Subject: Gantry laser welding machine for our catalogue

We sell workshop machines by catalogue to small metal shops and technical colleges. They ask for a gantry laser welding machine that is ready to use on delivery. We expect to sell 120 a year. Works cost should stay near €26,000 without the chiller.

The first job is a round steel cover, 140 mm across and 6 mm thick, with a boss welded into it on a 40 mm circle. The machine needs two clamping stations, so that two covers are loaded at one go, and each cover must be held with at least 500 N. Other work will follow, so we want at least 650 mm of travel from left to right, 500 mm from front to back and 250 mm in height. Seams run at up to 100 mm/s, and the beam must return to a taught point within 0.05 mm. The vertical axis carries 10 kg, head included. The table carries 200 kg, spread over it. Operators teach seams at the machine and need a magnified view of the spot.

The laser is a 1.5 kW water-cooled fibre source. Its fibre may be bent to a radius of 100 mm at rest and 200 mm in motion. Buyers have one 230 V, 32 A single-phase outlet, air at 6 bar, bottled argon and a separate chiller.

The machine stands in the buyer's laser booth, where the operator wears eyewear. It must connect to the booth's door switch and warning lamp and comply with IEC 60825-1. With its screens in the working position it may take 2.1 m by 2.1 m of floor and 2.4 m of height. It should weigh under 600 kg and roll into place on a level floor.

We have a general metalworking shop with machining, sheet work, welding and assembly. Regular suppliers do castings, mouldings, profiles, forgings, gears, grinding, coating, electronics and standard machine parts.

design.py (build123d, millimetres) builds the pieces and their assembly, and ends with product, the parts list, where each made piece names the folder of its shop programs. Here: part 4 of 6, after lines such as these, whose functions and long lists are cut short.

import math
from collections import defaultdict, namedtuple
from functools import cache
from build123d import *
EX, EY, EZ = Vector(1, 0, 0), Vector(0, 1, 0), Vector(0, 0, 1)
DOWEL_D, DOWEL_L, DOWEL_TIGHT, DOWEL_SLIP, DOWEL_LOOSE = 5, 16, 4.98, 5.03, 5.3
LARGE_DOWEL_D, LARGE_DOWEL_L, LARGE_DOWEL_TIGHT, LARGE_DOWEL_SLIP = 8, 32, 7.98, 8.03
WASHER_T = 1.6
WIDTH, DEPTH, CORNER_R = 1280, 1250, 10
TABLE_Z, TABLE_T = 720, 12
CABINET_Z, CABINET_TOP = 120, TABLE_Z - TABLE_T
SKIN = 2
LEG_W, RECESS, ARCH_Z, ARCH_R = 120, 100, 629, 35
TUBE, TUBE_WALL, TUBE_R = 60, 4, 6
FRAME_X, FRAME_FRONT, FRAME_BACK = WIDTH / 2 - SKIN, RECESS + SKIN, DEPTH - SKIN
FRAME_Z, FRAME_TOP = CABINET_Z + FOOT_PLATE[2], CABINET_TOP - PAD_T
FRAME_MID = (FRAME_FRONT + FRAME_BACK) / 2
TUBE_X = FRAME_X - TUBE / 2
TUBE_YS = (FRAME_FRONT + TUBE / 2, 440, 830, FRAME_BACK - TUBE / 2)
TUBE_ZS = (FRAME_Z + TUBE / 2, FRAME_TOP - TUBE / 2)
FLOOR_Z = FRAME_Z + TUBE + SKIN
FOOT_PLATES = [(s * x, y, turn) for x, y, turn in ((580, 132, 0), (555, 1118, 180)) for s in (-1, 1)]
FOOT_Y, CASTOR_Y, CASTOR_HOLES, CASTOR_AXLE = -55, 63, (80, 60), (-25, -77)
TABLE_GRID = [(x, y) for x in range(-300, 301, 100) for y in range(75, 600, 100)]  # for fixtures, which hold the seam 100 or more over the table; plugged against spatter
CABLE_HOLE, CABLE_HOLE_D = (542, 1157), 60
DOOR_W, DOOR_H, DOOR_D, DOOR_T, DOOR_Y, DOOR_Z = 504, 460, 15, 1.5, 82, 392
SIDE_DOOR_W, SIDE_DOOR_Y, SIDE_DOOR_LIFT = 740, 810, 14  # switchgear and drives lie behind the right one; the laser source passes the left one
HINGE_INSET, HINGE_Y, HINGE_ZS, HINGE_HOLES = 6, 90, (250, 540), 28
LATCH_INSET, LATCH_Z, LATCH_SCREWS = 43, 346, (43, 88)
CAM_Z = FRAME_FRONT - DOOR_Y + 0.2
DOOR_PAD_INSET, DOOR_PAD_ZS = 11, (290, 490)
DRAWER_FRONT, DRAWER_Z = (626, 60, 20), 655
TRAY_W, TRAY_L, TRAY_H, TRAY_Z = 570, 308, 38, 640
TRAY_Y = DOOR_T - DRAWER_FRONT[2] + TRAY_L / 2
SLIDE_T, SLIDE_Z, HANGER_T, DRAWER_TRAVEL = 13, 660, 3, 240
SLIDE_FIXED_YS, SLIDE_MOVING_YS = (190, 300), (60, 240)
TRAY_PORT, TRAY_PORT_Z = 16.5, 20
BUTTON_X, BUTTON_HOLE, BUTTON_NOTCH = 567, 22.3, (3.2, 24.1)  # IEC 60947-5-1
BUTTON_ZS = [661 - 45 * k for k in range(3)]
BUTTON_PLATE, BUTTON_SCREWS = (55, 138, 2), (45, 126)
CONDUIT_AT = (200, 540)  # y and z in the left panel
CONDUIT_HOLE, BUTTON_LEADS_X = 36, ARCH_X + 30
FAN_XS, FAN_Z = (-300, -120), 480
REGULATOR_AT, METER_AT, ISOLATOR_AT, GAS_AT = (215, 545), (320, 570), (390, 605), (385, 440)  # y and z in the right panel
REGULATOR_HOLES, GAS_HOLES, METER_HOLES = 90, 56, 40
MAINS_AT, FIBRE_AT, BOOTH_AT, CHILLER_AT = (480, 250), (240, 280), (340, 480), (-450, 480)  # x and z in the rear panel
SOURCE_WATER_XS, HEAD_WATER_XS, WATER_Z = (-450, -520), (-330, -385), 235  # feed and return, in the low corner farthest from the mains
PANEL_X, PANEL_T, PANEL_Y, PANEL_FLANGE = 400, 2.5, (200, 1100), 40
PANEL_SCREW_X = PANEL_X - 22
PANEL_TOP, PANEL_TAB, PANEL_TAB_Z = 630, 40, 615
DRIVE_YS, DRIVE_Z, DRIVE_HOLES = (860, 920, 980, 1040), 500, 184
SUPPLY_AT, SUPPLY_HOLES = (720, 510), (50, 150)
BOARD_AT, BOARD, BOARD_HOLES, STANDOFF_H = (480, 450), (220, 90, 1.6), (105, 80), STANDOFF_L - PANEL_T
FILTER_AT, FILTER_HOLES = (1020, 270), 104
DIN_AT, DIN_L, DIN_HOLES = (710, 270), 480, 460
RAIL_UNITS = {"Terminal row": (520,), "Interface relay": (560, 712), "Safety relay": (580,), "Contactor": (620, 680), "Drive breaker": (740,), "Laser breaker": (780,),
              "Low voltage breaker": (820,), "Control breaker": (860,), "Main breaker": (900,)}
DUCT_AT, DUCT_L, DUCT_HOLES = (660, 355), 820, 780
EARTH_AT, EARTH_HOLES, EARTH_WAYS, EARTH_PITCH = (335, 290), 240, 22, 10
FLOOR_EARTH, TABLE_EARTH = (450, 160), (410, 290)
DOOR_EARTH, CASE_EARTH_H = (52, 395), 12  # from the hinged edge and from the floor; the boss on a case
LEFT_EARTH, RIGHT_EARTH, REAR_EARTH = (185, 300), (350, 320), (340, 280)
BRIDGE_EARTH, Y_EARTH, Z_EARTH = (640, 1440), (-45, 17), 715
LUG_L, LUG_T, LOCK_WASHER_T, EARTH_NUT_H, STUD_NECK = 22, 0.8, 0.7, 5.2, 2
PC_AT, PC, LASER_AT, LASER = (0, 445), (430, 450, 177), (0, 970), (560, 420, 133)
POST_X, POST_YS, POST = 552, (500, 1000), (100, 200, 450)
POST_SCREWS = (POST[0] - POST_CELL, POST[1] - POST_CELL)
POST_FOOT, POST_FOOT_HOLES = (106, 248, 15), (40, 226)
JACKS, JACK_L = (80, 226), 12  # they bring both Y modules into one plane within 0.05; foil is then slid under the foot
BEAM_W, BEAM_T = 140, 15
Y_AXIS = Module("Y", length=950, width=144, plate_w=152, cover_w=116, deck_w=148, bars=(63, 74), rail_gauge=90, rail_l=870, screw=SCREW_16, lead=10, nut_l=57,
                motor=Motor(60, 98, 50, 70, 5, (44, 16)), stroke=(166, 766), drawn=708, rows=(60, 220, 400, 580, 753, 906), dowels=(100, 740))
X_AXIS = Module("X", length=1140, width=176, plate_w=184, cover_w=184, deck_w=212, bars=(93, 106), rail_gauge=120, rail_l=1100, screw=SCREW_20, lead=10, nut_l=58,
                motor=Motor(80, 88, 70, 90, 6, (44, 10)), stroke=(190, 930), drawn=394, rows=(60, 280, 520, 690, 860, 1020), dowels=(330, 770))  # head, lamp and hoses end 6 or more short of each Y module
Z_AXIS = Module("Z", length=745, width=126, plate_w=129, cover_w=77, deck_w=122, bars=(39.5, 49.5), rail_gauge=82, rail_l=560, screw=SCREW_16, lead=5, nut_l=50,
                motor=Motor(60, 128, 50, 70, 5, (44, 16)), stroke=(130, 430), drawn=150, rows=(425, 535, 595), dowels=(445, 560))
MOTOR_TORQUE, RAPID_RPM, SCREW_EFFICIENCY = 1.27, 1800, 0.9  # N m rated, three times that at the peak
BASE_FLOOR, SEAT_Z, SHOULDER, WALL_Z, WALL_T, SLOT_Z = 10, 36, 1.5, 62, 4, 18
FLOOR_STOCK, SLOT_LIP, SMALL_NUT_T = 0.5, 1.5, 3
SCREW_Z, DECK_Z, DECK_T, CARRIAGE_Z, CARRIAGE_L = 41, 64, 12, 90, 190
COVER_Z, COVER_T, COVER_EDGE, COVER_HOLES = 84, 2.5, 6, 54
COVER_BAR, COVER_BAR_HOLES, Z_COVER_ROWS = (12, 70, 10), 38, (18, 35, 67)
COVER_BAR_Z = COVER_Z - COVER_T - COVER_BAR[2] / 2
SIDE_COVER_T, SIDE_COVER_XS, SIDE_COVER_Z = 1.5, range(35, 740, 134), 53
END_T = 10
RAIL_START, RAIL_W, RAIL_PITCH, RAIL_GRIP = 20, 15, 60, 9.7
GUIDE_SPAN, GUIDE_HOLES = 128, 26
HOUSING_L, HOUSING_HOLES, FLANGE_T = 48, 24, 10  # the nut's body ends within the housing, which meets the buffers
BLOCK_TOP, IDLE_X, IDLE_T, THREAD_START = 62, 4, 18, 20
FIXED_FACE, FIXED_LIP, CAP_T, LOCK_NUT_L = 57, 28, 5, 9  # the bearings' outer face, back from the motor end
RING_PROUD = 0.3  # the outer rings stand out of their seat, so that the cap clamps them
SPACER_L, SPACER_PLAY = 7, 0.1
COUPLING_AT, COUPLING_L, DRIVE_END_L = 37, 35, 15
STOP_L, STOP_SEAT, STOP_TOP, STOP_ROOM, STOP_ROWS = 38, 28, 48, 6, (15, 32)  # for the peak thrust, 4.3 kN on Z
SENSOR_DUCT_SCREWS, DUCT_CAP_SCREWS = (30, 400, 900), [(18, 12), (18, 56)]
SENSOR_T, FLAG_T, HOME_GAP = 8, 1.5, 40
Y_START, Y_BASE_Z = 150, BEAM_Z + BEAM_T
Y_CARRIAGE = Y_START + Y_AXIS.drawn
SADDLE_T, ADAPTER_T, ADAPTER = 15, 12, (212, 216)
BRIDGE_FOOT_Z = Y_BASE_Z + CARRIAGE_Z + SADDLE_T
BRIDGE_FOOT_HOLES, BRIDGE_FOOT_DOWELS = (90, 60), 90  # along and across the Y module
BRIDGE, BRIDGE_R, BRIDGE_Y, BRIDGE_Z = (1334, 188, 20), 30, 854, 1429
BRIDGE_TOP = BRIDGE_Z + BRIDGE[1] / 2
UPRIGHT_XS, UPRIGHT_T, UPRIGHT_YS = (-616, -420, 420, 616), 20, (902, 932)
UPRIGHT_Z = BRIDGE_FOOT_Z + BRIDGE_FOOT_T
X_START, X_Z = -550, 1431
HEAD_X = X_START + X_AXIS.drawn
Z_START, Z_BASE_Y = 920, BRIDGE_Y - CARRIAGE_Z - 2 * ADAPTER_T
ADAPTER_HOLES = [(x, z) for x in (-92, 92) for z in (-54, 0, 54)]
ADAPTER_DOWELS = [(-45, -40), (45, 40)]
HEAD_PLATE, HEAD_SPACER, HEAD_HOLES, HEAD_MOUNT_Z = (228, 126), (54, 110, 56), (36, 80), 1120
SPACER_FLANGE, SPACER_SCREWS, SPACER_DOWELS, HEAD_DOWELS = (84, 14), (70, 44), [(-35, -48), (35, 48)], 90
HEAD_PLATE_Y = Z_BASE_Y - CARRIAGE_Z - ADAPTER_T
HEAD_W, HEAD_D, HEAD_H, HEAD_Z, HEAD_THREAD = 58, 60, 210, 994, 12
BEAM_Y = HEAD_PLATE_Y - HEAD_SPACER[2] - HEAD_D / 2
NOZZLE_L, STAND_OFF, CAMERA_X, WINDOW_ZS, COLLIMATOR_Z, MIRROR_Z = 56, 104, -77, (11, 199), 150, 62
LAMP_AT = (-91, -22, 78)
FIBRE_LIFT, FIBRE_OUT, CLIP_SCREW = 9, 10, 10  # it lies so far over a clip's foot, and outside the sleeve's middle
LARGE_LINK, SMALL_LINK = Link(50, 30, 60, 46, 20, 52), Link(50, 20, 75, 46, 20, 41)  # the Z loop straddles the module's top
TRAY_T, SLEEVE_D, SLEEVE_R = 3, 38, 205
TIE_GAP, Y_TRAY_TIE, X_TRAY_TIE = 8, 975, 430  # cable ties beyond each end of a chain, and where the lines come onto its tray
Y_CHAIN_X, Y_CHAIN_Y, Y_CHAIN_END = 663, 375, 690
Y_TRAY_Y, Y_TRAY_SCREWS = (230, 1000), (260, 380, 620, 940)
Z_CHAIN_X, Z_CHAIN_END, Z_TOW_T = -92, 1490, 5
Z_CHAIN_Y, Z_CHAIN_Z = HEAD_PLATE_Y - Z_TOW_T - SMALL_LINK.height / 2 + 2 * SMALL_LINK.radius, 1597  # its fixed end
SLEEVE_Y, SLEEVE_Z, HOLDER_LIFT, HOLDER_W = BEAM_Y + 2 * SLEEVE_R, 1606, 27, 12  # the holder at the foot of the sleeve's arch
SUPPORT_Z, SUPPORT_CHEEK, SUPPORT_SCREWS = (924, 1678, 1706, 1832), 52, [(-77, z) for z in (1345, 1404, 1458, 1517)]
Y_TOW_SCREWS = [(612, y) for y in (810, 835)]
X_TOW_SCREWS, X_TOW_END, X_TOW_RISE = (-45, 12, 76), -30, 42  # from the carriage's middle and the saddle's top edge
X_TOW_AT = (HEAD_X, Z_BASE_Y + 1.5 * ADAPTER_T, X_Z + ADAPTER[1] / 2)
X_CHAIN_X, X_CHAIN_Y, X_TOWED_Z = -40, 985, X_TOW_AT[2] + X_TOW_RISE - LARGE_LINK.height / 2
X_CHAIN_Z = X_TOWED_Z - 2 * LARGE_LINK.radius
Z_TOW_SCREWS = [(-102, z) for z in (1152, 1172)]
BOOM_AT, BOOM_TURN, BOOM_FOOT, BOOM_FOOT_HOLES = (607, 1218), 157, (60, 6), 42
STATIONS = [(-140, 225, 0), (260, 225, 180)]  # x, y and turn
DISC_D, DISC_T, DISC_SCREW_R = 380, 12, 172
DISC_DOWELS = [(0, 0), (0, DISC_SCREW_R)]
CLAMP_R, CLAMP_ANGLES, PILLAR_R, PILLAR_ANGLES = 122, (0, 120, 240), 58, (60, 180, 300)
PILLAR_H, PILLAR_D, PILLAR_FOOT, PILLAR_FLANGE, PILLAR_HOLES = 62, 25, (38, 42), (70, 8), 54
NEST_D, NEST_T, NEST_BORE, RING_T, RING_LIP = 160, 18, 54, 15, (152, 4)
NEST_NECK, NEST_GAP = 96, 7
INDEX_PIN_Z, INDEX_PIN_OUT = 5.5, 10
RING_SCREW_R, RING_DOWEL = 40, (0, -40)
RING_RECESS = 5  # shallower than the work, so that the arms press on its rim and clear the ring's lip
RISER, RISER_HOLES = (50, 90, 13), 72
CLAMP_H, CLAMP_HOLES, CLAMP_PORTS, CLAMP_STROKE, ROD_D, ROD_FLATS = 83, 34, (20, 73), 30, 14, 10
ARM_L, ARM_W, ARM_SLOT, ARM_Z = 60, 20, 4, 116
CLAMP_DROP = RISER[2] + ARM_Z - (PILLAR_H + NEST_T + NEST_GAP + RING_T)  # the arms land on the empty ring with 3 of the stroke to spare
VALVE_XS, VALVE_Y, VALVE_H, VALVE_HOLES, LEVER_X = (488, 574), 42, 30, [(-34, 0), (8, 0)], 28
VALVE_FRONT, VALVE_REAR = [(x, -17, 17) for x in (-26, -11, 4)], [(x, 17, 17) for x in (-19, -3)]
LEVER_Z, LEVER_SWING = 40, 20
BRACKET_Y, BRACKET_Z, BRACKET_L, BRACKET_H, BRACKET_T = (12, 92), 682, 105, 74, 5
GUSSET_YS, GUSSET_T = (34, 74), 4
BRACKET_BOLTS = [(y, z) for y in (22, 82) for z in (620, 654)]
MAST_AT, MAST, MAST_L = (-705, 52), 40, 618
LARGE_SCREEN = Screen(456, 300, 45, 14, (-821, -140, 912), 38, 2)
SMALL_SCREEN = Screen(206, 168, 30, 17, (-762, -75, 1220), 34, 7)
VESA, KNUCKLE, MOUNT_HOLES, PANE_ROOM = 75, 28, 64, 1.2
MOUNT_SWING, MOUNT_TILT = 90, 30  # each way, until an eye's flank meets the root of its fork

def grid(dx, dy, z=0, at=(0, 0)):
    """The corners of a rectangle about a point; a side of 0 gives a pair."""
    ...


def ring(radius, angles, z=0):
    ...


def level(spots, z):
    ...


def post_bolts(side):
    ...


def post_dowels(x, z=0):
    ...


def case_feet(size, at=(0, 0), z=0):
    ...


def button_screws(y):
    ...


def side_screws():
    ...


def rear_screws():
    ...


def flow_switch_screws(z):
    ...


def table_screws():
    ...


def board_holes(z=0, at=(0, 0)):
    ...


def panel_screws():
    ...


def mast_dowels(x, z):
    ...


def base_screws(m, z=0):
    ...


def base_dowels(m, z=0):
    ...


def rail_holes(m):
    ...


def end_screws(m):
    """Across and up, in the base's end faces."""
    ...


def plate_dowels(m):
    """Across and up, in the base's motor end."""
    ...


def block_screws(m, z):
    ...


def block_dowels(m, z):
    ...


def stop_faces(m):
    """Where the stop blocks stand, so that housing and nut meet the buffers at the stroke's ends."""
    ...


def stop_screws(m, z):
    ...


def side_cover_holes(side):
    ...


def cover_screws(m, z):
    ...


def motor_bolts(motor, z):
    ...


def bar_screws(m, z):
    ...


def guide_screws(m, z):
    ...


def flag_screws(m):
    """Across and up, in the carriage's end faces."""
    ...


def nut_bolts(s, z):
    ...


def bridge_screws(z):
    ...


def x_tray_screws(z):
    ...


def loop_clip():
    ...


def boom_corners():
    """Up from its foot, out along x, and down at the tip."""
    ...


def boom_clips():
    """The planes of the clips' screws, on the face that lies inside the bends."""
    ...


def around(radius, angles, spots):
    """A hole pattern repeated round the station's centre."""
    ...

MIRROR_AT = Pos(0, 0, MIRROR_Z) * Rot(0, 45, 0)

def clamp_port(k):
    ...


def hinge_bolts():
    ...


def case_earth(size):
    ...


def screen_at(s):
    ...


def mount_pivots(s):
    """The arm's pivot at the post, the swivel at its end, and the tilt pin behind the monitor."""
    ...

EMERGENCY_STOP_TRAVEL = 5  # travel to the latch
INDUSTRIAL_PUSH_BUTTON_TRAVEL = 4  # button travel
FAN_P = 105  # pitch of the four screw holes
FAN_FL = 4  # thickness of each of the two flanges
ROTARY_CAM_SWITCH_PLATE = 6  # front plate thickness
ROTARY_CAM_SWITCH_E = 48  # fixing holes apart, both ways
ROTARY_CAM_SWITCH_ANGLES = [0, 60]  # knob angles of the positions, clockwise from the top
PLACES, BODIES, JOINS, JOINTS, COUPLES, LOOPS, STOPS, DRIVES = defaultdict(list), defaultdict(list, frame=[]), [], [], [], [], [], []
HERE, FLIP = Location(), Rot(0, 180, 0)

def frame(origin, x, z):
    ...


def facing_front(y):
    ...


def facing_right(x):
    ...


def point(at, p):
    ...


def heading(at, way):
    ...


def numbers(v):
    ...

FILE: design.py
class Bench:
    """Puts copies on a body, in a frame of its own, and notes the steps."""

    def __init__(self, body, at=HERE, steps=None):
        self.body, self.at, self.steps = body, at, [] if steps is None else steps

    def on(self, at=HERE, body=None):
        return Bench(body or self.body, self.at * at, self.steps)

    def aside(self, at=HERE, body=None):
        return Bench(body or self.body, self.at * at)

    def copy(self, piece, at=HERE, body=None):
        PLACES[piece].append(self.at * (at if isinstance(at, Location) else Pos(*at)))
        BODIES[body or self.body].append(f"{piece}-{len(PLACES[piece])}")
        return BODIES[body or self.body][-1]

    def step(self, copies, way=EZ, travel=100, **how):
        self.steps.append({"put": copies, **(how or {"from": numbers(heading(self.at, way)), "travel": travel})})
        return copies

    def put(self, piece, places=(HERE,), way=EZ, travel=100, **how):
        return self.step([self.copy(piece, at) for at in places], way, travel, **how)

    def unit(self, parts, way=EZ, travel=100):
        """The parts of one bought unit: (piece, place, body) each."""
        return self.step([self.copy(*part) for part in parts], way, travel)

    def screws(self, piece, spots, way=EZ, sunk=0, clear=2):
        """Screws whose heads look along way; sunk is the depth of their counterbore."""
        return self.put(piece, [Plane(Vector(p) - way * sunk, z_dir=way).location for p in spots], way, int(piece.rpartition("x")[2]) + sunk + clear)

    def dowels(self, spots, host):
        join(self.put("Dowel", [(x, y, z - DOWEL_L / 2) for x, y, z in spots], travel=DOWEL_L), host, "press")

    def clinch(self, spots, sheet, way=EZ, piece="Clinch nut"):
        """Nuts pressed into the face of a sheet that looks along way."""
        join(self.put(piece, [Plane(p, z_dir=way).location for p in spots], way, 10), sheet, "press")

    def earth_stud(self, sheet):
        join(self.put("Earth stud", travel=20), sheet, "weld")

    def earth_lug(self):
        """On a stud, between two nuts."""
        z = STUD_NECK
        for piece, height in (("Earth nut", EARTH_NUT_H), ("Earth lug", LUG_T), ("Lock washer", LOCK_WASHER_T), ("Earth nut", 0)):
            self.put(piece, [(0, 0, z)], travel=20)
            z += height

    def earth_screw(self, piece):
        """In a tapped hole, at a spot that is masked from the anodising or paint."""
        self.put("Earth lug", travel=20)
        self.put("Lock washer", [(0, 0, LUG_T)], travel=20)
        self.screws(piece, [(0, 0, LUG_T + LOCK_WASHER_T)])

    def fit(self, name, other, way=EZ, travel=100):
        self.steps.append({"group": name, "steps": other.steps})
        self.step([f"@{name}"], way, travel)


def join(these, those, how):
    JOINS.extend([a, b, how] for a in these for b in those)


def joint(name, kind, on, moves, at, axis, **more):
    JOINTS.append({"name": name, "type": kind, "on": on, "moves": moves, "at": numbers(at.position), "axis": numbers(heading(at, axis)), **more})


def weld_cabinet(b):
    """MIG fillet welds; the sheets are stitched."""
    low, high = TUBE_ZS
    floor_rails = b.put("Cross rail", [(0, y, low) for y in TUBE_YS[1:3]])
    sides = b.put("Side rail", [Pos(s * TUBE_X, FRAME_MID, low) * Rot(0, 0, -90 * s) for s in (-1, 1)])
    front, rear = (b.put("Frame upright", [Pos(s * TUBE_X, y, (FRAME_Z + FRAME_TOP) / 2) * Rot(0, 0, -90 * s) * Rot(0, 90, 0) for s in (-1, 1)]) for y in TUBE_YS[::3])
    ends = b.put("Cross rail", [(0, TUBE_YS[0], low)]) + b.put("Rear rail", [(0, TUBE_YS[3], low)])
    join(floor_rails, sides, "weld")
    join(ends[:1], front, "weld")
    join(ends[1:], rear, "weld")
    for plate, upright in zip(b.put("Foot plate", [Pos(x, y, CABINET_Z) * Rot(0, 0, turn) for x, y, turn in FOOT_PLATES], -EZ), front + rear):
        join([plate], [upright], "weld")
    sheet = b.aside(Pos(0, 0, FLOOR_Z - SKIN))
    floor = sheet.put("Cabinet floor")
    sheet.clinch(case_feet(PC, PC_AT) + case_feet(LASER, LASER_AT), floor, -EZ)
    sheet.on(Pos(*FLOOR_EARTH, SKIN)).earth_stud(floor)
    b.fit("floor", sheet)
    join(floor, ends, "weld")
    tops = b.put("Side rail", [Pos(s * TUBE_X, FRAME_MID, high) * Rot(0, 0, -90 * s) for s in (-1, 1)])
    for k in (0, 1):
        join([sides[k], tops[k]], [front[k], rear[k]], "weld")
    bearers = b.put("Cross rail", [Pos(0, y, high) * Rot(180, 0, 0) for y in TUBE_YS[1:3]])
    join(bearers, tops, "weld")
    for tab, rail in zip(b.put("Panel tab", [facing_right(PANEL_X - PANEL_T) * Pos(y, FRAME_TOP - TUBE) for y in TUBE_YS[1:3]], -EZ), bearers):
        join([tab], [rail], "weld")
    bearers = bearers + b.put("Rear rail", [(0, TUBE_YS[3], high)])
    join(bearers[2:], rear, "weld")
    side_pads = b.put("Side pad", [Pos(0, 0, CABINET_TOP) * FLIP, (0, 0, FRAME_TOP)])
    pads = b.put("Cross pad", [(0, y, FRAME_TOP) for y in TUBE_YS])
    for pad, rail in zip(side_pads + pads[1:], tops + bearers):
        join([pad], [rail], "weld")
    join(pads[:1], side_pads, "weld")
    hanger = TRAY_W / 2 + SLIDE_T
    join(b.put("Slide hanger", [facing_right(-hanger - HANGER_T), facing_right(hanger)], -EZ), [pads[0], bearers[0]], "weld")
    panel = b.put("Front panel", [facing_front(FRAME_FRONT)], -EY, 150)
    join(panel, front, "weld")
    liner = b.put("Arch liner", way=-EY, travel=150)
    join(liner, panel, "weld")
    face = b.aside()
    fascia = face.put("Fascia")
    face.clinch(button_screws(SKIN), fascia, EY, "Small clinch nut")
    join(face.put("Bracket pad", [facing_right(-FRAME_X)], EX, 30), fascia + panel, "weld")
    b.fit("fascia", face, -EY, 150)
    join(fascia, liner + panel, "weld")


def fit_feet(b):
    for x, y, turn in FOOT_PLATES:
        corner = b.on(Pos(x, y, CABINET_Z) * Rot(0, 0, turn))
        corner.unit([("Castor fork", (0, CASTOR_Y, 0)), ("Castor wheel", Pos(0, CASTOR_Y) * Pos(0, *CASTOR_AXLE) * Rot(0, 90, 0))], -EZ)
        corner.screws("Cap screw M8x12", grid(*CASTOR_HOLES, -3, (0, CASTOR_Y)), -EZ)
        foot = corner.aside(Pos(0, FOOT_Y, -CABINET_Z))
        foot.unit([("Levelling foot",), ("Foot pad",)])
        foot.put("Foot nut", [(0, 0, CABINET_Z - 14.8)])
        corner.fit(f"foot {len(PLACES['Foot nut'])}", foot, -EZ)


def fit_buttons(b):
    b.put("Conduit grommet", [facing_front(FRAME_FRONT) * Pos(BUTTON_LEADS_X, DUCT_AT[1])], EY, 20)
    plate = b.aside(facing_front(0) * Pos(BUTTON_X, 0))
    plate.put("Button plate", [(0, BUTTON_ZS[1], 0)])
    kinds = [("Stop", "mushroom", "emergency stop"), ("Key", "lock", "key switch"), ("Button", "cap", "pause button")]  # start and reset are outside the booth
    for z, (kind, knob, name) in reversed(list(zip(BUTTON_ZS, kinds))):
        switch = plate.on(Pos(0, z, BUTTON_PLATE[2]))
        parts = switch.unit([(f"{kind} barrel",), (f"{kind} {knob}", HERE, name)])
        switch.put(f"{kind} nut", way=-EZ)
        switch.put(f"{kind} contacts", way=-EZ)
        if kind == "Key":
            joint(name, "hinge", "frame", name, switch.at, EZ, range=[-90, 0], holds_by=parts)
        else:
            joint(name, "slide", "frame", name, switch.at, -EZ, range=[0, EMERGENCY_STOP_TRAVEL if kind == "Stop" else INDUSTRIAL_PUSH_BUTTON_TRAVEL])
    b.fit("button plate", plate, -EY)
    b.screws("Button screw M3x6", button_screws(-BUTTON_PLATE[2]), -EY)


def fit_door(b, name, piece, width):
    """With the door's panel at y = RECESS, and its hinges on the right."""
    hinge_x, lock_name = width / 2 - HINGE_INSET, name.replace("door", "latch")
    door = b.aside(body=name)
    leaf = door.put(piece, [frame((0, DOOR_Y, DOOR_Z), -EX, EY)])
    for z in HINGE_ZS:
        hinge = door.unit([("Hinge leaf", (hinge_x, HINGE_Y, z)), ("Hinge post", (hinge_x, HINGE_Y, z), "frame")], EY)
        join(hinge[:1], leaf, "weld")
    earth = Bench(name, EARTH_POINTS[name], door.steps)
    earth.earth_stud(leaf)
    earth.earth_lug()
    join(door.put("Door pad", [(DOOR_PAD_INSET - width / 2, DOOR_Y + DOOR_T, z) for z in DOOR_PAD_ZS], EY), leaf, "glue")
    latch = door.on(facing_front(DOOR_Y) * Pos(LATCH_INSET - width / 2, LATCH_Z))
    lock = latch.unit([("Latch housing",), ("Latch barrel", HERE, lock_name)])
    latch.screws("Button screw M4x6", [(0, y, -DOOR_T) for y in LATCH_SCREWS], -EZ)
    b.fit(name, door, -EY, 150)
    b.screws("Button screw M3x6", [(hinge_x, FRAME_FRONT, z + dz) for z in HINGE_ZS for _, _, dz in hinge_bolts()], EY)
    cam = Bench(lock_name, latch.at * Pos(0, 0, -CAM_Z - 3), b.steps)
    cam.put("Latch cam", way=-EZ, travel=10)
    cam.put("Cam washer", [(0, 0, -1)], -EZ, 10)
    cam.screws("Cap screw M4x10", [(0, 0, -1)], -EZ)
    joint(name, "hinge", "frame", name, b.at * Pos(hinge_x, HINGE_Y, DOOR_Z), EZ, range=[0, 130], after={lock_name: 90})
    joint(lock_name, "hinge", name, lock_name, latch.at, EZ, range=[0, 90], holds_by=lock)


def fit_drawer(b):
    drawer = b.aside(body="drawer")
    tray = drawer.put("Drawer tray", [(0, TRAY_Y, TRAY_Z)])
    join(drawer.put("Drawer front", [frame((0, -DRAWER_FRONT[2], DRAWER_Z), -EX, EY)], -EY), tray, "weld")
    for s in (-1, 1):
        at = frame((s * (TRAY_W / 2 + SLIDE_T), 0, SLIDE_Z), EY, EX * -s)
        slide = drawer.unit([("Slide inner rail", at), ("Slide outer rail", at, "frame")], EX * s)
        drawer.screws("Button screw M4x8", [(s * (TRAY_W / 2 - SKIN), y, SLIDE_Z) for y in SLIDE_MOVING_YS], EX * -s)
    drawer.put("Drawer grommet", [facing_front(TRAY_Y + TRAY_L / 2) * Pos(0, TRAY_Z + TRAY_PORT_Z)], EY)
    join(drawer.put("Keyboard", [(0, 70, TRAY_Z + SKIN)]), tray, "rests")
    b.fit("drawer", drawer, -EY, 350)
    for s in (-1, 1):
        b.screws("Button screw M4x6", [(s * (TRAY_W / 2 + SLIDE_T + HANGER_T), y, SLIDE_Z) for y in SLIDE_FIXED_YS], EX * s)
    joint("drawer", "slide", "frame", "drawer", Pos(0, TRAY_Y, SLIDE_Z), -EY, range=[0, DRAWER_TRAVEL], holds_by=slide)


def fit_electrics(b):
    back = b.aside(facing_right(PANEL_X))
    plate = back.put("Backplate")
    back.clinch(level(panel_screws() + grid(DIN_HOLES, 0, at=DIN_AT), -PANEL_T), plate, -EZ)
    join(back.put("Standoff", board_holes(-PANEL_T, BOARD_AT), -EZ, 20), plate, "press")
    back.put("Servo drive", [(y, DRIVE_Z, 0) for y in DRIVE_YS])
    back.unit([(part, Pos(*SUPPLY_AT) * Rot(0, 0, -90)) for part in ("Power supply", "Terminal cover")])
    for piece, at in (("Mains filter", FILTER_AT), ("Wiring duct", DUCT_AT), ("Earth bar", EARTH_AT)):
        back.put(piece, [at])
    back.screws("Button screw M4x8", level(panel_screws(), 2))
    back.screws("Button screw M4x6", grid(*SUPPLY_HOLES, -PANEL_T, SUPPLY_AT), -EZ)
    rail = back.put("Mounting rail", [DIN_AT])
    back.screws("Button screw M4x6", grid(DIN_HOLES, 0, 1, DIN_AT))
    for piece, ys in RAIL_UNITS.items():
        join(back.put(piece, [(y, DIN_AT[1], 0) for y in ys]), rail, "snap")
    back.put("Interface board", [(*BOARD_AT, STANDOFF_H)])
    back.screws("Button screw M3x6", board_holes(STANDOFF_H + BOARD[2], BOARD_AT))
    b.fit("electrical panel", back, EX, 350)
    b.screws("Button screw M4x10", [(PANEL_SCREW_X, y, FLOOR_Z + PANEL_T) for y in TUBE_YS[1:3]])
    b.screws("Button screw M5x10", [(PANEL_X, y, PANEL_TAB_Z) for y in TUBE_YS[1:3]], EX)
    b.on(EARTH_POINTS["floor"]).earth_lug()
    for piece, size, at in (("Laser source", LASER, LASER_AT), ("Computer", PC, PC_AT)):
        b.put(piece, [(*at, FLOOR_Z)], -EX, 1000)
        b.screws("Button screw M4x8", case_feet(size, at, FLOOR_Z + 2))
        b.on(EARTH_POINTS[piece]).earth_screw("Cap screw M6x10")


def fit_table(b):
    table = b.aside()
    plate = table.put("Table plate", [(0, 0, CABINET_TOP)])
    table.on(EARTH_POINTS["table"]).earth_screw("Cap screw M6x12")
    b.fit("table", table)
    b.screws("Sunk screw M8x20", level(table_screws(), TABLE_Z))
    b.put("Table plug", level(TABLE_GRID, TABLE_Z - 1), travel=15)
    b.put("Table grommet", [Pos(s * CABLE_HOLE[0], CABLE_HOLE[1], TABLE_Z) * FLIP for s in (-1, 1)])
    return plate


def fit_rear_panel(b):
    inside = b.aside(facing_front(FRAME_BACK))
    outside = inside.on(Pos(0, 0, -SKIN))
    panel = outside.put("Rear panel")
    outside.clinch(flow_switch_screws(0), panel, -EZ)
    earth = Bench("frame", EARTH_POINTS["rear"], inside.steps)
    earth.earth_stud(panel)
    earth.earth_lug()
    for x in FAN_XS:
        inside.unit([(part, (x, FAN_Z, 0)) for part in ("Fan frame", "Fan rotor", "Fan leads")])
        outside.screws("Button screw M4x10", grid(FAN_P, FAN_P, 0, (x, FAN_Z)), -EZ)
        for corner in grid(FAN_P, FAN_P, FAN_FL, (x, FAN_Z)):
            inside.put("Fan nut", [corner], travel=6)
    for piece, lock, spots in (("Large union", "Large union nut", [(SOURCE_WATER_XS[0], WATER_Z)]), ("Small union", "Small union nut", [(HEAD_WATER_XS[0], WATER_Z)]),
                               ("Mains gland", "Gland nut", [MAINS_AT]), ("Fibre gland", "Fibre gland nut", [FIBRE_AT]), ("Booth socket", "Booth socket nut", [BOOTH_AT]), ("Interlock socket", "Socket nut", [CHILLER_AT])):
        outside.put(piece, [Pos(*p) * FLIP for p in spots], -EZ)
        inside.put(lock, spots)
    for piece, (_, x) in (("Large flow switch", SOURCE_WATER_XS), ("Small flow switch", HEAD_WATER_XS)):
        inside.put(piece, [(x, WATER_Z)])
    inside.screws("Button screw M4x6", flow_switch_screws(2))
    b.fit("rear panel", inside, EY)
    b.screws("Button screw M4x8", [(x, DEPTH, z) for x, z in rear_screws()], EY)


def fit_services(outside, panel):
    """Main switch, air and argon, near the right panel's front edge."""
    inside = outside.on(Pos(0, 0, -SKIN))
    inside.clinch(grid(REGULATOR_HOLES, 0, at=REGULATOR_AT) + grid(METER_HOLES, 0, at=METER_AT), panel, -EZ)
    outside.clinch(grid(GAS_HOLES, 0, at=GAS_AT), panel)
    switch = outside.on(Pos(*ISOLATOR_AT))
    cams = switch.put("Isolator body", way=-EZ)
    _, knob = switch.unit([("Isolator plate",), ("Isolator knob", HERE, "isolator")])
    switch.screws("Button screw M4x16", grid(ROTARY_CAM_SWITCH_E, ROTARY_CAM_SWITCH_E, ROTARY_CAM_SWITCH_PLATE), sunk=2.5)
    joint("isolator", "hinge", "frame", "isolator", switch.at, -EZ, range=ROTARY_CAM_SWITCH_ANGLES, holds_by=[*cams, knob])
    inside.put("Gas valve", [Pos(*GAS_AT) * FLIP], -EZ)
    inside.screws("Button screw M4x6", grid(GAS_HOLES, 0, -2, GAS_AT), -EZ)
    for piece, at, holes in (("Air regulator", REGULATOR_AT, REGULATOR_HOLES), ("Gas flow meter", METER_AT, METER_HOLES)):
        outside.put(piece, [at])
        outside.screws("Button screw M4x6", grid(holes, 0, 2, at))


def fit_side_panels(b):
    for s, side in ((-1, "left"), (1, "right")):
        wall = b.aside()
        panel = wall.put(f"{side.title()} panel", [facing_right(s * (FRAME_X + SKIN / 2) - SKIN / 2)])
        earth = wall.on(EARTH_POINTS[side])
        earth.earth_stud(panel)
        earth.earth_lug()
        if s > 0:
            fit_services(wall.on(facing_right(WIDTH / 2)), panel)
        fit_door(wall.on(DOOR_AT[f"{side} door"]), f"{side} door", "Side door", SIDE_DOOR_W)
        b.fit(f"{side} panel", wall, EX * s)
        b.screws("Button screw M4x8", [(s * WIDTH / 2, y, z) for y, z in side_screws()], EX * s)
    b.put("Conduit grommet", [frame((-WIDTH / 2, *CONDUIT_AT), EY, EX)], -EX)


def fit_side_frame(b, side):
    trestle, top = b.aside(Pos(side * POST_X, 0, TABLE_Z)), Y_BASE_Z - TABLE_Z
    beam = trestle.put("Side beam", [frame((0, Y_START, top), EY, EZ)])
    join(trestle.put("Large dowel", post_dowels(0, top - LARGE_DOWEL_L - 0.5), -EZ), beam, "press")
    for y, pin in zip(POST_YS, post_dowels(0, (POST_FOOT[2] - LARGE_DOWEL_L) / 2)):
        trestle.put("Post", [(0, y, POST_FOOT[2])], -EZ)
        trestle.screws("Cap screw M8x25", grid(*POST_SCREWS, top, (0, y)), sunk=8.5)
        foot = trestle.put("Post foot", [(0, y, 0)], -EZ)
        join(trestle.put("Large dowel", [pin], -EZ), foot, "press")
        trestle.screws("Cap screw M8x25", grid(*POST_SCREWS, 0, (0, y)), -EZ, 8.5)
    b.fit(f"side frame {len(PLACES['Side beam'])}", trestle)
    b.put("Jack screw", [p for y in POST_YS for p in grid(*JACKS, TABLE_Z + JACK_L, (side * POST_X, y))], travel=20)
    b.screws("Cap screw M8x30", level(post_bolts(side), TABLE_Z + POST_FOOT[2]), sunk=8.5)
    return beam


def on_screw(x):
    return frame((x, 0, SCREW_Z), EY, EX)


def on_wall(m, side, x):
    return frame((x, side * m.width / 2, SLOT_Z), EX * -side, EY * side)


def sensor_xs(m, side):
    """Limit, home and limit. The limits are slid along the slot until the flag trips them 5 short of the buffers. Z homes first, and upward."""
    low, high = m.stroke
    home = high - HOME_GAP if m is Z_AXIS else low + HOME_GAP
    return [x - side * (CARRIAGE_L / 2 + 13) for x in (low - 2, home, high + 2)]


def motor_at(m):
    return on_screw(m.length + END_T) * Rot(0, 0, 90 if m is X_AXIS else 180)

def fit_module(site, m, title, host, moves, side, more_nuts=()):
    """Builds a module lying on the bench, where it is run in, bolts it to its host plate, and gives the bench of its carriage's top."""
    s, axis, size, spindle, b = m.screw, m.name, m.screw.d, f"{title} screw", site.aside()
    base = b.put(f"{axis} base")
    b.dowels(block_dowels(m, BASE_FLOOR), base)
    b.on(on_screw(m.length)).dowels([(y, z - SCREW_Z, 0) for y, z in plate_dowels(m)], base)
    b.put("Small slot nut", [on_wall(m, side, x) * Pos(0, 0, -SLOT_LIP - SMALL_NUT_T) for x in (*sensor_xs(m, side), *more_nuts)], EX, m.length)
    b.put(f"{axis} rail", grid(0, m.rail_gauge, SEAT_Z, (RAIL_START, 0)))
    b.screws("Cap screw M4x20", [p for x in rail_holes(m) for p in grid(0, m.rail_gauge, SEAT_Z + RAIL_GRIP, (RAIL_START + x, 0))])
    slide = b.on(Pos(m.drawn, 0, 0), moves)
    slide.put(f"{axis} guide block", grid(GUIDE_SPAN, m.rail_gauge, SEAT_Z), EX, m.length)
    low, high = stop_faces(m)
    buffers = []
    for at in (on_screw(low), on_screw(high) * FLIP):
        b.put(f"Stop block {size}", [at])
        buffers.append(b.on(at).put("Buffer", grid(s.stop_holes, 0), travel=10)[0])
    b.screws("Cap screw M5x45", stop_screws(m, STOP_TOP))

    # The screw is built up with its nut, bearings and coupling, and lowered into the trough.
    shaft = b.aside(on_screw(0))
    face, flange = m.length - FIXED_FACE, m.drawn + HOUSING_L / 2
    screw, ball = shaft.unit([(f"{axis} ball screw", HERE, spindle), (f"{axis} ball nut", (0, 0, flange), moves)])
    housing = shaft.on(body=moves).put(f"Nut housing {size}", [(0, 0, m.drawn)], -EZ, m.length)
    shaft.on(body=moves).screws(f"Cap screw M{s.bolt}x20", nut_bolts(s, flange + FLANGE_T))
    shaft.put(f"Fixed block {size}", [(0, 0, face - RING_PROUD)])
    for z in (face - 2 * s.bearing_w, face - s.bearing_w):
        shaft.unit([(f"Thrust inner ring {size}", (0, 0, z), spindle), (f"Thrust outer ring {size}", (0, 0, z))])
    shaft.put(f"Bearing cap {size}", [(0, 0, face)])
    shaft.screws("Button screw M4x12", grid(s.cap_holes, s.cap_holes, face + CAP_T))
    turning = shaft.on(body=spindle)
    turning.put(f"Bearing spacer {size}", [(0, 0, face)])
    turning.put(f"Lock nut {size}", [(0, 0, face + SPACER_L)])
    clutch = turning.put(f"Coupling {size}", [(0, 0, m.length - COUPLING_AT)])
    tail = (0, 0, THREAD_START - s.bearing_w)
    shaft.unit([(f"Tail inner ring {size}", tail, spindle), (f"Tail outer ring {size}", tail)], -EZ)
    turning.put(f"Circlip {size}", [(0, 0, tail[2] - 1)], -EZ)
    shaft.put(f"Idle block {size}", [(0, 0, IDLE_X + IDLE_T)], -EZ)
    b.fit(spindle, shaft)
    b.screws("Cap screw M5x55", block_screws(m, BLOCK_TOP), sunk=5.5)

    table = slide.put(f"{axis} carriage")
    slide.screws("Cap screw M4x12", guide_screws(m, DECK_Z + DECK_T), sunk=4.5)
    # The housing has no dowels: it finds the screw's line with the nut run up to the fixed block, and is screwed tight there.
    slide.screws("Cap screw M5x16", grid(HOUSING_HOLES, s.block_holes, DECK_Z + DECK_T), sunk=5.5)
    if m is Z_AXIS:
        for hand, at in ((1, HERE), (-1, Pos(m.length, 0, 0) * Rot(0, 0, 180))):
            b.put("Z side cover", [at], EY * hand)
            b.screws("Button screw M3x5", [(x, hand * (m.width / 2 + SIDE_COVER_T), SIDE_COVER_Z) for x in side_cover_holes(hand)], EY * hand)
    flag = slide.on(Rot(0, 0, 90 - 90 * side) * Pos(-CARRIAGE_L / 2, 0, 0))
    flag.put("Z sensor flag" if m is Z_AXIS else "Sensor flag", [(0, m.width / 2, 0)])
    flag.screws("Button screw M3x8", [(-FLAG_T, y, z) for y, z in flag_screws(m)], -EX)
    for piece, at in ((f"{axis} end plate", on_screw(0) * FLIP), (f"{axis} motor plate", on_screw(m.length))):
        end = b.on(at)
        end.put(piece, travel=20)
        end.screws("Cap screw M5x16", [(y, z - SCREW_Z, END_T) for y, z in end_screws(m)], sunk=5.5)
        end.put("Z cover bridge" if piece == "Z motor plate" else "Cover bar", [frame((0, COVER_BAR_Z - SCREW_Z, 0), -EZ, EY)], EY)
        end.screws("Cap screw M4x16", grid(COVER_BAR_HOLES, 0, END_T, (0, COVER_BAR_Z - SCREW_Z)), sunk=4.5)
    mount = b.on(motor_at(m))
    bells = [("X motor flange",), ("X encoder cap",)] if m is X_AXIS else []
    motor = mount.unit([(f"{axis} motor",), (f"{axis} rotor", HERE, spindle), *bells])[:2]
    mount.screws(f"Cap screw M{m.motor.bolt}x16", motor_bolts(m.motor, 8))
    join(clutch, [screw, motor[1]], "clamp")
    for x in sensor_xs(m, side):
        wall = b.on(on_wall(m, side, x))
        wall.put("Axis sensor", travel=20)
        wall.screws("Cap screw M3x14", [(0, 0, SENSOR_T)])
    site.dowels(base_dowels(m), host)
    site.fit(f"{title} module", b)
    site.screws("Cap screw M6x20", base_screws(m, BASE_FLOOR), clear=CARRIAGE_Z)
    site.put(f"{axis} cover")
    site.screws("Button screw M4x12", cover_screws(m, COVER_Z))

    name, travel = axis.lower(), [x - m.drawn for x in m.stroke]
    if not any(j["name"] == name for j in JOINTS):
        joint(name, "slide", b.body, moves, slide.at * on_screw(0), EZ, range=travel)
        STOPS.extend({"joint": name, "at": x, "between": [part, buffer]} for x, part, buffer in zip(travel, (housing[0], ball), buffers))
    joint(spindle, "hinge", b.body, spindle, b.at * on_screw(face), EZ)
    COUPLES.append({"follows": spindle, "drive": name, "ratio": -360 / m.lead, "between": [screw, ball], "unit": True})
    thrust = 2 * math.pi * SCREW_EFFICIENCY * MOTOR_TORQUE * 1000 / m.lead
    DRIVES.append({"joint": name, "by": motor, "rated": round(thrust), "peak": round(3 * thrust), "speed": RAPID_RPM * m.lead / 60, "brake": m is Z_AXIS})
    top = site.on(Pos(m.drawn, 0, CARRIAGE_Z), moves)
    top.dowels(grid(0, sum(m.bars)), table)
    return top


def fit_gantry(b):
    for side, title in ((-1, "Y left"), (1, "Y right")):
        beam = fit_side_frame(b, side)
        top = fit_module(b.on(MODULE_AT[title]), Y_AXIS, title, beam, "bridge", -side, [y - Y_START for y in Y_TRAY_SCREWS if side > 0])
        b.on(EARTH_POINTS[title]).earth_screw("Cap screw M6x10")
        plate = top.put("Y saddle")
        top.screws("Cap screw M5x20", bar_screws(Y_AXIS, SADDLE_T), sunk=5.5)
        if side < 0:
            top.dowels(grid(BRIDGE_FOOT_DOWELS, 0, SADDLE_T), plate)
    duct = b.on(MODULE_AT["Y left"] * Pos(0, Y_AXIS.width / 2, 0))
    duct.put("Sensor duct", way=EY)
    duct.screws("Button screw M4x12", [(x, (BEAM_W - Y_AXIS.width) / 2 + 5, -BEAM_T / 2) for x in SENSOR_DUCT_SCREWS], EY)
    duct.put("Duct cap", [facing_right(-TRAY_T)], -EX)
    duct.screws("Button screw M3x8", [(-TRAY_T, y, z) for y, z in DUCT_CAP_SCREWS], -EX)

    bridge = b.aside(body="bridge")
    face = bridge.on(facing_front(BRIDGE_Y) * Pos(0, BRIDGE_Z))
    plate = face.put("Bridge plate")
    bridge.put("Bridge upright", [(x, BRIDGE_Y + BRIDGE[2], UPRIGHT_Z) for x in UPRIGHT_XS], EY)
    face.screws("Sunk screw M6x30", bridge_screws(0))
    for side, piece in ((-1, "Left bridge foot"), (1, "Right bridge foot")):
        bridge.put(piece, [(side * POST_X, Y_CARRIAGE, BRIDGE_FOOT_Z)], -EZ)
    bridge.screws("Cap screw M8x25", [(x, y, BRIDGE_FOOT_Z) for x in UPRIGHT_XS for y in UPRIGHT_YS], -EZ, 8.5)
    bridge.put("Y tow plate", [(Y_CHAIN_X, Y_CHAIN_END + LARGE_LINK.pitch / 2, UPRIGHT_Z)], EX)
    bridge.screws("Button screw M5x10", level(Y_TOW_SCREWS, UPRIGHT_Z + TRAY_T))
    bridge.on(EARTH_POINTS["bridge"]).earth_screw("Cap screw M6x12")
    b.fit("bridge", bridge)
    feet, bolts = b.on(body="bridge"), [p for s in (-1, 1) for p in grid(*reversed(BRIDGE_FOOT_HOLES), UPRIGHT_Z, (s * POST_X, Y_CARRIAGE))]
    feet.put("Washer M8", bolts, travel=10)
    feet.screws("Hex screw M8x30", level(bolts, UPRIGHT_Z + WASHER_T))

    top = fit_module(b.on(MODULE_AT["X"], "bridge"), X_AXIS, "X", plate, "cross slide", 1)
    plate = top.put("X saddle")
    top.screws("Cap screw M5x16", bar_screws(X_AXIS, ADAPTER_T), sunk=5.5)
    top.dowels(level(ADAPTER_DOWELS, ADAPTER_T), plate)
    plate = top.put("Z back plate", [(0, 0, 2 * ADAPTER_T)])
    top.screws("Cap screw M6x16", level(ADAPTER_HOLES, 2 * ADAPTER_T), sunk=6.5)

    top = fit_module(b.on(MODULE_AT["Z"], "cross slide"), Z_AXIS, "Z", plate, "head", -1)
    b.on(EARTH_POINTS["cross slide"], "cross slide").earth_screw("Cap screw M6x10")
    fit_head(b.on(HEAD_AT, "head"), top)


def fit_head(b, top):
    plate = top.put("Head plate")
    top.screws("Cap screw M5x16", bar_screws(Z_AXIS, ADAPTER_T), sunk=5.5)
    flange = facing_front(HEAD_PLATE_Y - BEAM_Y) * Pos(0, HEAD_MOUNT_Z - HEAD_Z)
    b.on(flange).dowels(level(SPACER_DOWELS, 0), plate)
    head = b.aside()
    spacer = head.on(flange).put("Head spacer")
    head.on(flange).dowels(grid(0, HEAD_DOWELS, HEAD_SPACER[2]), spacer)
    head.unit([("Head body",), ("Fibre socket", (0, 0, HEAD_H)), ("Nozzle",), ("Camera elbow",), ("Camera mirror", MIRROR_AT),
               ("Focus lens", Pos(0, 0, 36) * FLIP), *[(part, (0, 0, COLLIMATOR_Z)) for part in ("Collimator drawer", "Collimator lens")],
               *[(part, (0, 0, z)) for z in WINDOW_ZS for part in ("Window drawer", "Protective window")]], -EY)
    head.on(flange).screws("Cap screw M6x60", grid(*HEAD_HOLES), -EZ, 6.5)
    head.put("Camera lens", [(CAMERA_X, 0, 88)])
    head.put("Camera", [(CAMERA_X, 0, 173)])
    head.put("Gooseneck lamp", [LAMP_AT], -EY)
    top.fit("head", head)
    b.on(flange).screws("Cap screw M5x25", grid(*SPACER_SCREWS, SPACER_FLANGE[1]), clear=120)
    b.put("Fibre plug", [(0, 0, HEAD_H)])
    b.steps[-1]["turn"] = {"at": numbers(b.at.position), "axis": numbers(EZ), "angle": 90}


# A chain starts at its fixed link along x, and turns back over +z to the link that the axis tows.
Chain = namedtuple("Chain", "name axis size link count at end sense fixed towed")
CHAINS = [Chain("y chain", "y", "Large", LARGE_LINK, 15, frame((Y_CHAIN_X, Y_CHAIN_Y, Y_BASE_Z + TRAY_T + LARGE_LINK.height / 2), -EY, EZ), Y_CHAIN_Y - Y_CHAIN_END, -1, "frame", "bridge"),
          Chain("x chain", "x", "Large", LARGE_LINK, 15, frame((X_CHAIN_X, X_CHAIN_Y, X_CHAIN_Z), -EX, EZ), X_CHAIN_X - HEAD_X - X_TOW_END + LARGE_LINK.pitch, -1, "bridge", "cross slide"),
          Chain("z chain", "z", "Small", SMALL_LINK, 11, frame((Z_CHAIN_X, Z_CHAIN_Y, Z_CHAIN_Z), EZ, -EY), Z_CHAIN_END - Z_CHAIN_Z, 1, "cross slide", "head")]


def zero_of(rising, low, high):
    for _ in range(30):
        middle = (low + high) / 2
        low, high = (middle, high) if rising(middle) < 0 else (low, middle)
    return low


@cache
def link_angles(link, count, end):
    """How far each link is turned on the one before, when the last pin stands at x = end."""
    def pins(bend):
        def path(s):
            a = min(max((s - bend) / link.radius, 0), math.pi)
            return min(s, bend) + link.radius * math.sin(a) - max(s - bend - math.pi * link.radius, 0), link.radius * (1 - math.cos(a))
        run = [0]
        while len(run) < count:
            run.append(zero_of(lambda s: math.dist(path(s), path(run[-1])) - link.pitch, run[-1], run[-1] + 1.2 * link.pitch))
        return [path(s) for s in run]
    spots = pins(zero_of(lambda bend: pins(bend)[-1][0] - end, 0, count * link.pitch))
    slopes = [math.degrees(math.atan2(abs(b[1] - a[1]), b[0] - a[0])) for a, b in zip(spots, spots[1:])] + [180]
    return [0] + [b - a for a, b in zip(slopes, slopes[1:])]


def chain_links(c):
    """Body and place of each link, as drawn."""
    links = [(c.fixed, c.at)]
    for k, angle in enumerate(link_angles(c.link, c.count, c.end)[1:], 1):
        links.append((c.towed if k == c.count - 1 else f"{c.name} {k}", links[-1][1] * Pos(c.link.pitch, 0, 0) * Rot(0, -angle, 0)))
    return links


def fit_chain(b, c, way):
    links, angles, chain = chain_links(c), link_angles(c.link, c.count, c.end), b.aside()
    for k, (body, at) in enumerate(links):
        inner = 0 < k < c.count - 1
        # The links' cheeks spring open over the pins of the link before
        chain.on(at, body).put(f"{c.size} chain {'link' if inner else 'anchor'}", in_place="opened")
        if inner:
            joint(body, "hinge", links[k - 1][0], body, at, -EY, range=[round(-angles[k], 3), round(c.link.swing - angles[k], 3)], limp=True)
    LOOPS.append({"between": [links[-2][0], c.towed], "at": numbers(at.position), "axis": numbers(heading(at, -EY))})
    b.fit(c.name, chain, way, 600)
    return [b.on(at * Pos(c.link.pitch / 2, 0, 0), body) for body, at in (links[0], links[-1])]


def fit_ties(b, places):
    """Strain relief at the ends of a chain, and where its bundle comes onto the tray."""
    for at in places:
        b.on(at).put("Cable tie", travel=10)
        b.on(at).screws("Button screw M3x5", [(0, 0, 2)], clear=60)


def fit_clips(b, places):
    for at in places:
        b.on(at).put("Fibre clip", travel=20)
        b.on(at).screws("Button screw M3x5", [(0, CLIP_SCREW, 2)], clear=20)


def fit_anchors(link, *ends):
    for end in ends:
        end.screws("Button screw M3x6", grid(0, link.holes, -link.height / 2 - TRAY_T), -EZ)


def fit_chains(b):
    bridge, cross, head = (b.on(body=body) for body in ("bridge", "cross slide", "head"))
    wall = POST_X + Y_AXIS.width / 2
    b.put("Y chain tray", [(wall, 0, Y_BASE_Z)], EX)
    b.screws("Button screw M3x8", [(wall + TRAY_T, y, Y_BASE_Z + SLOT_Z) for y in Y_TRAY_SCREWS], EX, clear=70)
    fixed, towed = fit_chain(b, CHAINS[0], -EY)
    towed = towed.on(Rot(180, 0, 0))
    fit_anchors(LARGE_LINK, fixed, towed)
    fit_ties(b, [frame((Y_CHAIN_X, y, Y_BASE_Z + TRAY_T), EY, EZ) for y in (Y_CHAIN_Y + TIE_GAP, Y_TRAY_TIE)])
    fit_ties(towed, [Pos(LARGE_LINK.pitch / 2 + TIE_GAP, 0, -LARGE_LINK.height / 2)])

    tray = bridge.on(Pos(0, BRIDGE_Y, BRIDGE_TOP))
    tray.put("X chain tray")
    tray.screws("Button screw M5x10", x_tray_screws(TRAY_T))
    fit_ties(bridge, [Pos(x, X_CHAIN_Y, X_CHAIN_Z - LARGE_LINK.height / 2) for x in (X_CHAIN_X + TIE_GAP, X_TRAY_TIE)])
    fixed, towed = fit_chain(b, CHAINS[1], EZ)
    bracket = cross.aside()
    bracket.put("X tow bracket", [X_TOW_AT])
    fit_ties(bracket, [frame((HEAD_X + X_TOW_END + TIE_GAP, X_CHAIN_Y, X_TOW_AT[2] + X_TOW_RISE), EX, -EZ)])
    fit_clips(bracket, [loop_clip().location])
    holder = bracket.on(frame((Z_CHAIN_X, SLEEVE_Y - HOLDER_LIFT, SLEEVE_Z), EZ, EY))
    holder.put("Sleeve holder", way=EX, travel=40)
    holder.screws("Button screw M4x8", [(0, 0, -TRAY_T)], -EZ)
    cross.fit("tow bracket", bracket, travel=150)
    cross.on(Pos(*X_TOW_AT)).screws("Button screw M4x12", [(x, 0, TRAY_T) for x in X_TOW_SCREWS])
    fit_anchors(LARGE_LINK, fixed, towed)

    cross.put("Cable support", [(Z_CHAIN_X, Z_BASE_Y, 0)], EX)
    cross.screws("Button screw M4x12", [(x, Z_BASE_Y - TRAY_T, z) for x, z in SUPPORT_SCREWS], -EY)
    head.put("Z tow bar", [facing_front(HEAD_PLATE_Y) * Pos(Z_CHAIN_X, Z_CHAIN_END - SMALL_LINK.pitch / 2)], -EY, 30)
    head.screws("Cap screw M5x16", [(x, HEAD_PLATE_Y - Z_TOW_T, z) for x, z in Z_TOW_SCREWS], -EY)
    fixed, towed = fit_chain(b, CHAINS[2], EZ)
    fit_anchors(SMALL_LINK, fixed)
    towed.screws("Button screw M3x8", grid(0, SMALL_LINK.holes, SMALL_LINK.height / 2 + Z_TOW_T))


def fit_boom(b):
    stand = b.aside()
    foot, boom = stand.put("Boom foot", [(*BOOM_AT, TABLE_Z)]), stand.on(BOOM_ROOT)
    tube = boom.put("Fibre boom")
    join(tube, foot, "weld")
    join(boom.put("Boom plug", [Pos(boom_corners()[-1]) * FLIP], -EZ, 20), tube, "press")
    fit_clips(boom, [clip.location * Pos(0, -CLIP_SCREW) for clip in boom_clips()])
    b.fit("fibre boom", stand, EY, 200)
    for spot in grid(BOOM_FOOT_HOLES, BOOM_FOOT_HOLES, TABLE_Z + BOOM_FOOT[1], BOOM_AT):
        b.screws("Cap screw M6x16", [spot])


def station_at(k):
    x, y, turn = STATIONS[k]
    return Pos(x, y, TABLE_Z + DISC_T) * Rot(0, 0, turn)


def clamps_at(k):
    """A station's cylinders in the order that the air reaches them, from the front one clockwise."""
    first = 2 - k
    return [Rot(0, 0, CLAMP_ANGLES[first - n]) * Pos(CLAMP_R, 0, RISER[2]) for n in range(3)]


def fit_fittings(b, ports):
    for port in ports:
        b.on(port).unit([("Fitting body",), ("Fitting collar",)], travel=10)


def fit_station(table, k, host):
    b = table.on(station_at(k))
    b.dowels(level(DISC_DOWELS, -DISC_T), host)
    disc = b.put("Fixture disc", [(0, 0, -DISC_T)])
    b.screws("Cap screw M8x25", ring(DISC_SCREW_R, PILLAR_ANGLES))
    b.dowels(ring(PILLAR_R, PILLAR_ANGLES), disc)
    b.put("Nest pillar", [Rot(0, 0, a) * Pos(PILLAR_R, 0, 0) for a in PILLAR_ANGLES])
    b.screws("Cap screw M5x16", around(PILLAR_R, PILLAR_ANGLES, grid(0, PILLAR_HOLES, PILLAR_FLANGE[1])))
    top = PILLAR_H + NEST_T + NEST_GAP
    nest = b.put("Nest", [(0, 0, PILLAR_H)])
    b.screws("Button screw M8x30", ring(PILLAR_R, PILLAR_ANGLES, PILLAR_H + NEST_T))
    b.dowels([(*RING_DOWEL, top)], nest)
    tier = b.aside(Pos(0, 0, top))
    work_seat = tier.put("Nest ring")
    tier.on(facing_right(NEST_D / 2 + INDEX_PIN_OUT - DOWEL_L / 2)).dowels([(0, INDEX_PIN_Z, 0)], work_seat)
    b.fit(f"nest ring {k + 1}", tier)
    b.screws("Cap screw M5x16", ring(RING_SCREW_R, CLAMP_ANGLES, top + RING_T - RING_RECESS), sunk=5.5)
    for n, at in enumerate(clamps_at(k)):
        name, clamp = f"clamp {3 * k + n + 1}", b.aside(at)
        rod = b.on(at * Rot(0, 0, 90), name)
        cylinder = clamp.unit([("Clamp cylinder",), ("Clamp rod", Rot(0, 0, 90), name)])
        clamp.put("Clamp riser", [(0, 0, -RISER[2])], -EZ)
        clamp.screws("Cap screw M5x16", grid(CLAMP_HOLES, CLAMP_HOLES, -RISER[2]), -EZ, 5.5)
        if n < 2:
            clamp.put("Air tee", [clamp_port(0), clamp_port(1)], EX)
        else:
            fit_fittings(clamp, [clamp_port(0), clamp_port(1)])
        b.fit(name, clamp)
        b.on(at).screws("Cap screw M6x22", grid(0, RISER_HOLES))
        arm = rod.put("Clamp arm", [(0, 0, ARM_Z)])
        rod.screws("Cap screw M6x20", [(0, 0, ARM_Z + ARM_W)], sunk=6.5)
        # Air from the hand valve, not a brake, moves and holds the piston, with 200 N; and a cam groove ties the swing to the stroke's first part
        joint(name, "turn-slide", "frame", name, rod.at, EZ, range={"slide": [-CLAMP_DROP, 0], "turn": [0, 90]}, after={f"{name}.turn": 90}, holds_by=cylinder)
        STOPS.append({"joint": f"{name}.slide", "at": -CLAMP_DROP, "between": arm + work_seat})
    valve = table.on(Pos(VALVE_XS[k], VALVE_Y, TABLE_Z))
    pivot = Pos(LEVER_X, 0, LEVER_Z)
    parts = valve.unit([("Valve body",), ("Valve head", pivot), ("Valve lever", pivot, f"lever {k + 1}")])
    valve.screws("Cap screw M4x40", level(VALVE_HOLES, VALVE_H))
    valve.put("Silencer", [frame(p, EX, -EY) for p in VALVE_FRONT[::2]], -EY, 10)
    fit_fittings(valve, [frame(VALVE_FRONT[1], EX, -EY)] + [frame(p, EX, EY) for p in VALVE_REAR])
    joint(f"lever {k + 1}", "hinge", "frame", f"lever {k + 1}", valve.at * pivot, EX, range=[0, LEVER_SWING], holds_by=parts[1:])


def each_way(swing, drawn):
    """The range of a hinge that stands off its middle."""
    return [round(s * swing - drawn, 1) for s in (-1, 1)]


def fit_monitors(b):
    stand = b.aside()
    bracket = stand.put("Monitor bracket", [(-WIDTH / 2, 0, BRACKET_Z)])
    join(stand.put("Bracket gusset", [facing_front(y) * Pos(-WIDTH / 2 - BRACKET_T, BRACKET_Z - BRACKET_T) for y in GUSSET_YS], -EZ), bracket, "weld")
    join(stand.put("Dowel", mast_dowels(MAST_AT[0], BRACKET_Z - BRACKET_T), travel=DOWEL_L), bracket, "press")
    stand.put("Monitor post", [(*MAST_AT, BRACKET_Z)])
    stand.screws("Cap screw M8x25", [(*MAST_AT, BRACKET_Z - BRACKET_T)], -EZ)
    b.fit("monitor stand", stand, -EX)
    b.screws("Cap screw M8x20", [(-WIDTH / 2 - BRACKET_T, y, z) for y, z in BRACKET_BOLTS], -EX)
    for size, s in (("Large", LARGE_SCREEN), ("Small", SMALL_SCREEN)):
        name, (near, far, pin) = f"{size.lower()} monitor", mount_pivots(s)
        arm, knuckle = f"{name} arm", f"{name} swivel"
        foot = b.on(frame(near + EX * KNUCKLE, -EY, -EX))
        foot.put("Slot nut", [Rot(0, 0, a) * Pos(-MOUNT_HOLES / 2, 0, -4) for a in (90, 270)], EY, MAST_L)
        back = b.on(screen_at(s) * Pos(0, 0, -s.depth) * FLIP, name)
        mount = b.unit([("Mount foot", foot.at), (f"{size} mount arm", frame(near, far - near, EZ), arm), ("Mount knuckle", frame(far, pin - far, EZ), knuckle),
                        ("Mount head", back.at * Rot(0, 0, 90), name)], -EX)
        foot.screws("Cap screw M6x14", grid(0, MOUNT_HOLES, 4))
        b.on(screen_at(s), name).unit([(f"{size} monitor",), (f"{size} screen",)], travel=20)
        back.screws("Button screw M4x10", grid(VESA, VESA, 4))
        swung, turned_by = (far - near).get_angle(-EX), (pin - far).get_angle(far - near)
        square = {knuckle: round(-turned_by, 1)}  # the screen is turned square to its arm, clear of the post, before it is swung or tilted far
        joint(arm, "hinge", "frame", arm, Pos(near), EZ, range=each_way(MOUNT_SWING, swung), after=square, holds_by=mount[:2])
        joint(knuckle, "hinge", arm, knuckle, Pos(far), EZ, range=each_way(MOUNT_SWING, turned_by), holds_by=mount[1:3])
        joint(f"{name} tilt", "hinge", knuckle, name, Pos(pin) * Rot(0, 0, s.turn), -EX, range=each_way(MOUNT_TILT, s.tilt), after=square, holds_by=mount[2:])


MODULE_AT = {"Y left": frame((-POST_X, Y_START, Y_BASE_Z), EY, EZ), "Y right": frame((POST_X, Y_START, Y_BASE_Z), EY, EZ),
             "X": frame((X_START, BRIDGE_Y, X_Z), EX, -EY), "Z": frame((HEAD_X, Z_BASE_Y, Z_START), EZ, -EY)}
HEAD_AT = Pos(HEAD_X, BEAM_Y, HEAD_Z)
BOOM_ROOT = Pos(*BOOM_AT, TABLE_Z + BOOM_FOOT[1]) * Rot(0, 0, BOOM_TURN)
DOOR_AT = {"door": HERE, **{name: Pos(s * (WIDTH / 2 + RECESS), SIDE_DOOR_Y, SIDE_DOOR_LIFT) * Rot(0, 0, 90 * s) for s, name in ((-1, "left door"), (1, "right door"))}}
EARTH_POINTS = {  # z stands on the metal, and the lug points along y
    "floor": Pos(*FLOOR_EARTH, FLOOR_Z), "table": Pos(*TABLE_EARTH, CABINET_TOP) * FLIP, "rear": frame((REAR_EARTH[0], FRAME_BACK, REAR_EARTH[1]), EX, -EY),
    "left": frame((-FRAME_X, *LEFT_EARTH), -EY, EX), "right": frame((FRAME_X, *RIGHT_EARTH), EY, -EX),
    "bridge": frame((BRIDGE_EARTH[0], BRIDGE_Y + BRIDGE[2], BRIDGE_EARTH[1]), EZ, EY), "cross slide": frame((HEAD_X, Z_BASE_Y, Z_START + Z_EARTH), EZ, EY),
    **{name: at * frame((w / 2 - DOOR_EARTH[0], DOOR_Y + DOOR_T, DOOR_EARTH[1]), EX, EY) for (name, at), w in zip(DOOR_AT.items(), (DOOR_W, SIDE_DOOR_W, SIDE_DOOR_W))},
    **{name: MODULE_AT[name] * on_screw(Y_AXIS.length + END_T) * Pos(*Y_EARTH) * Rot(0, 0, 180) for name in ("Y left", "Y right")},
    **{name: Pos(*at, FLOOR_Z) * Pos(*case_earth(size)) * Rot(0, 0, -90) for name, size, at in (("Laser source", LASER, LASER_AT), ("Computer", PC, PC_AT))}}

machine = Bench("frame")
weld_cabinet(machine)
fit_feet(machine)
fit_buttons(machine)
fit_door(machine, "door", "Door", DOOR_W)
fit_drawer(machine)
fit_electrics(machine)
table_plate = fit_table(machine)
fit_gantry(machine)
fit_chains(machine)
fit_boom(machine)
fit_station(machine, 0, table_plate)
fit_station(machine, 1, table_plate)
fit_monitors(machine)
fit_rear_panel(machine)
fit_side_panels(machine)


# ---------------------------------------------------------------- Cables and tubes

CABLES = []
BLACK, GREY, YELLOW, BLUE, GREEN, CLEAR_TUBE = "black rubber", "grey plastic", "yellow plastic", "blue plastic", "green plastic", "#d8dade plastic"
CABLE_BEND, BUNDLE_BEND, MOTOR_LEADS_Z = 26, LARGE_LINK.radius, 1640
SLEEVE_SLANT = [((40, 0, 497), (-0.3, 0, -1)), ((4, 0, 372), (-0.17, 0, -1)), ((0, 0, 338), (0, 0, -1))]  # from the head: two straps, and its end


def cable(d, finish, *parts):
    CABLES.append({"d": d, "finish": finish, "through": [p for part in parts for p in part]})


def via(body, *marks, at=HERE):
    """Points with their directions."""
    return [[body, numbers(point(at, p)), numbers(heading(at, way).normalized())] for p, way in marks]


def run(body, corners, r=CABLE_BEND, bundled=0):
    """Straight legs from corner to corner, with bends of radius r. The first bends may be those of the bundle."""
    spots = [Vector(*c) for c in corners]
    ways = [(b - a).normalized() for a, b in zip(spots, spots[1:])]
    marks = [(spots[0], ways[0])]
    for k, (p, u, v) in enumerate(zip(spots[1:], ways, ways[1:])):
        back = (BUNDLE_BEND if k < bundled else r) * math.tan(math.radians(u.get_angle(v) / 2))
        marks += [(p - u * back, u), (p + v * back, v)]
    return via(body, *marks, (spots[-1], ways[-1]))
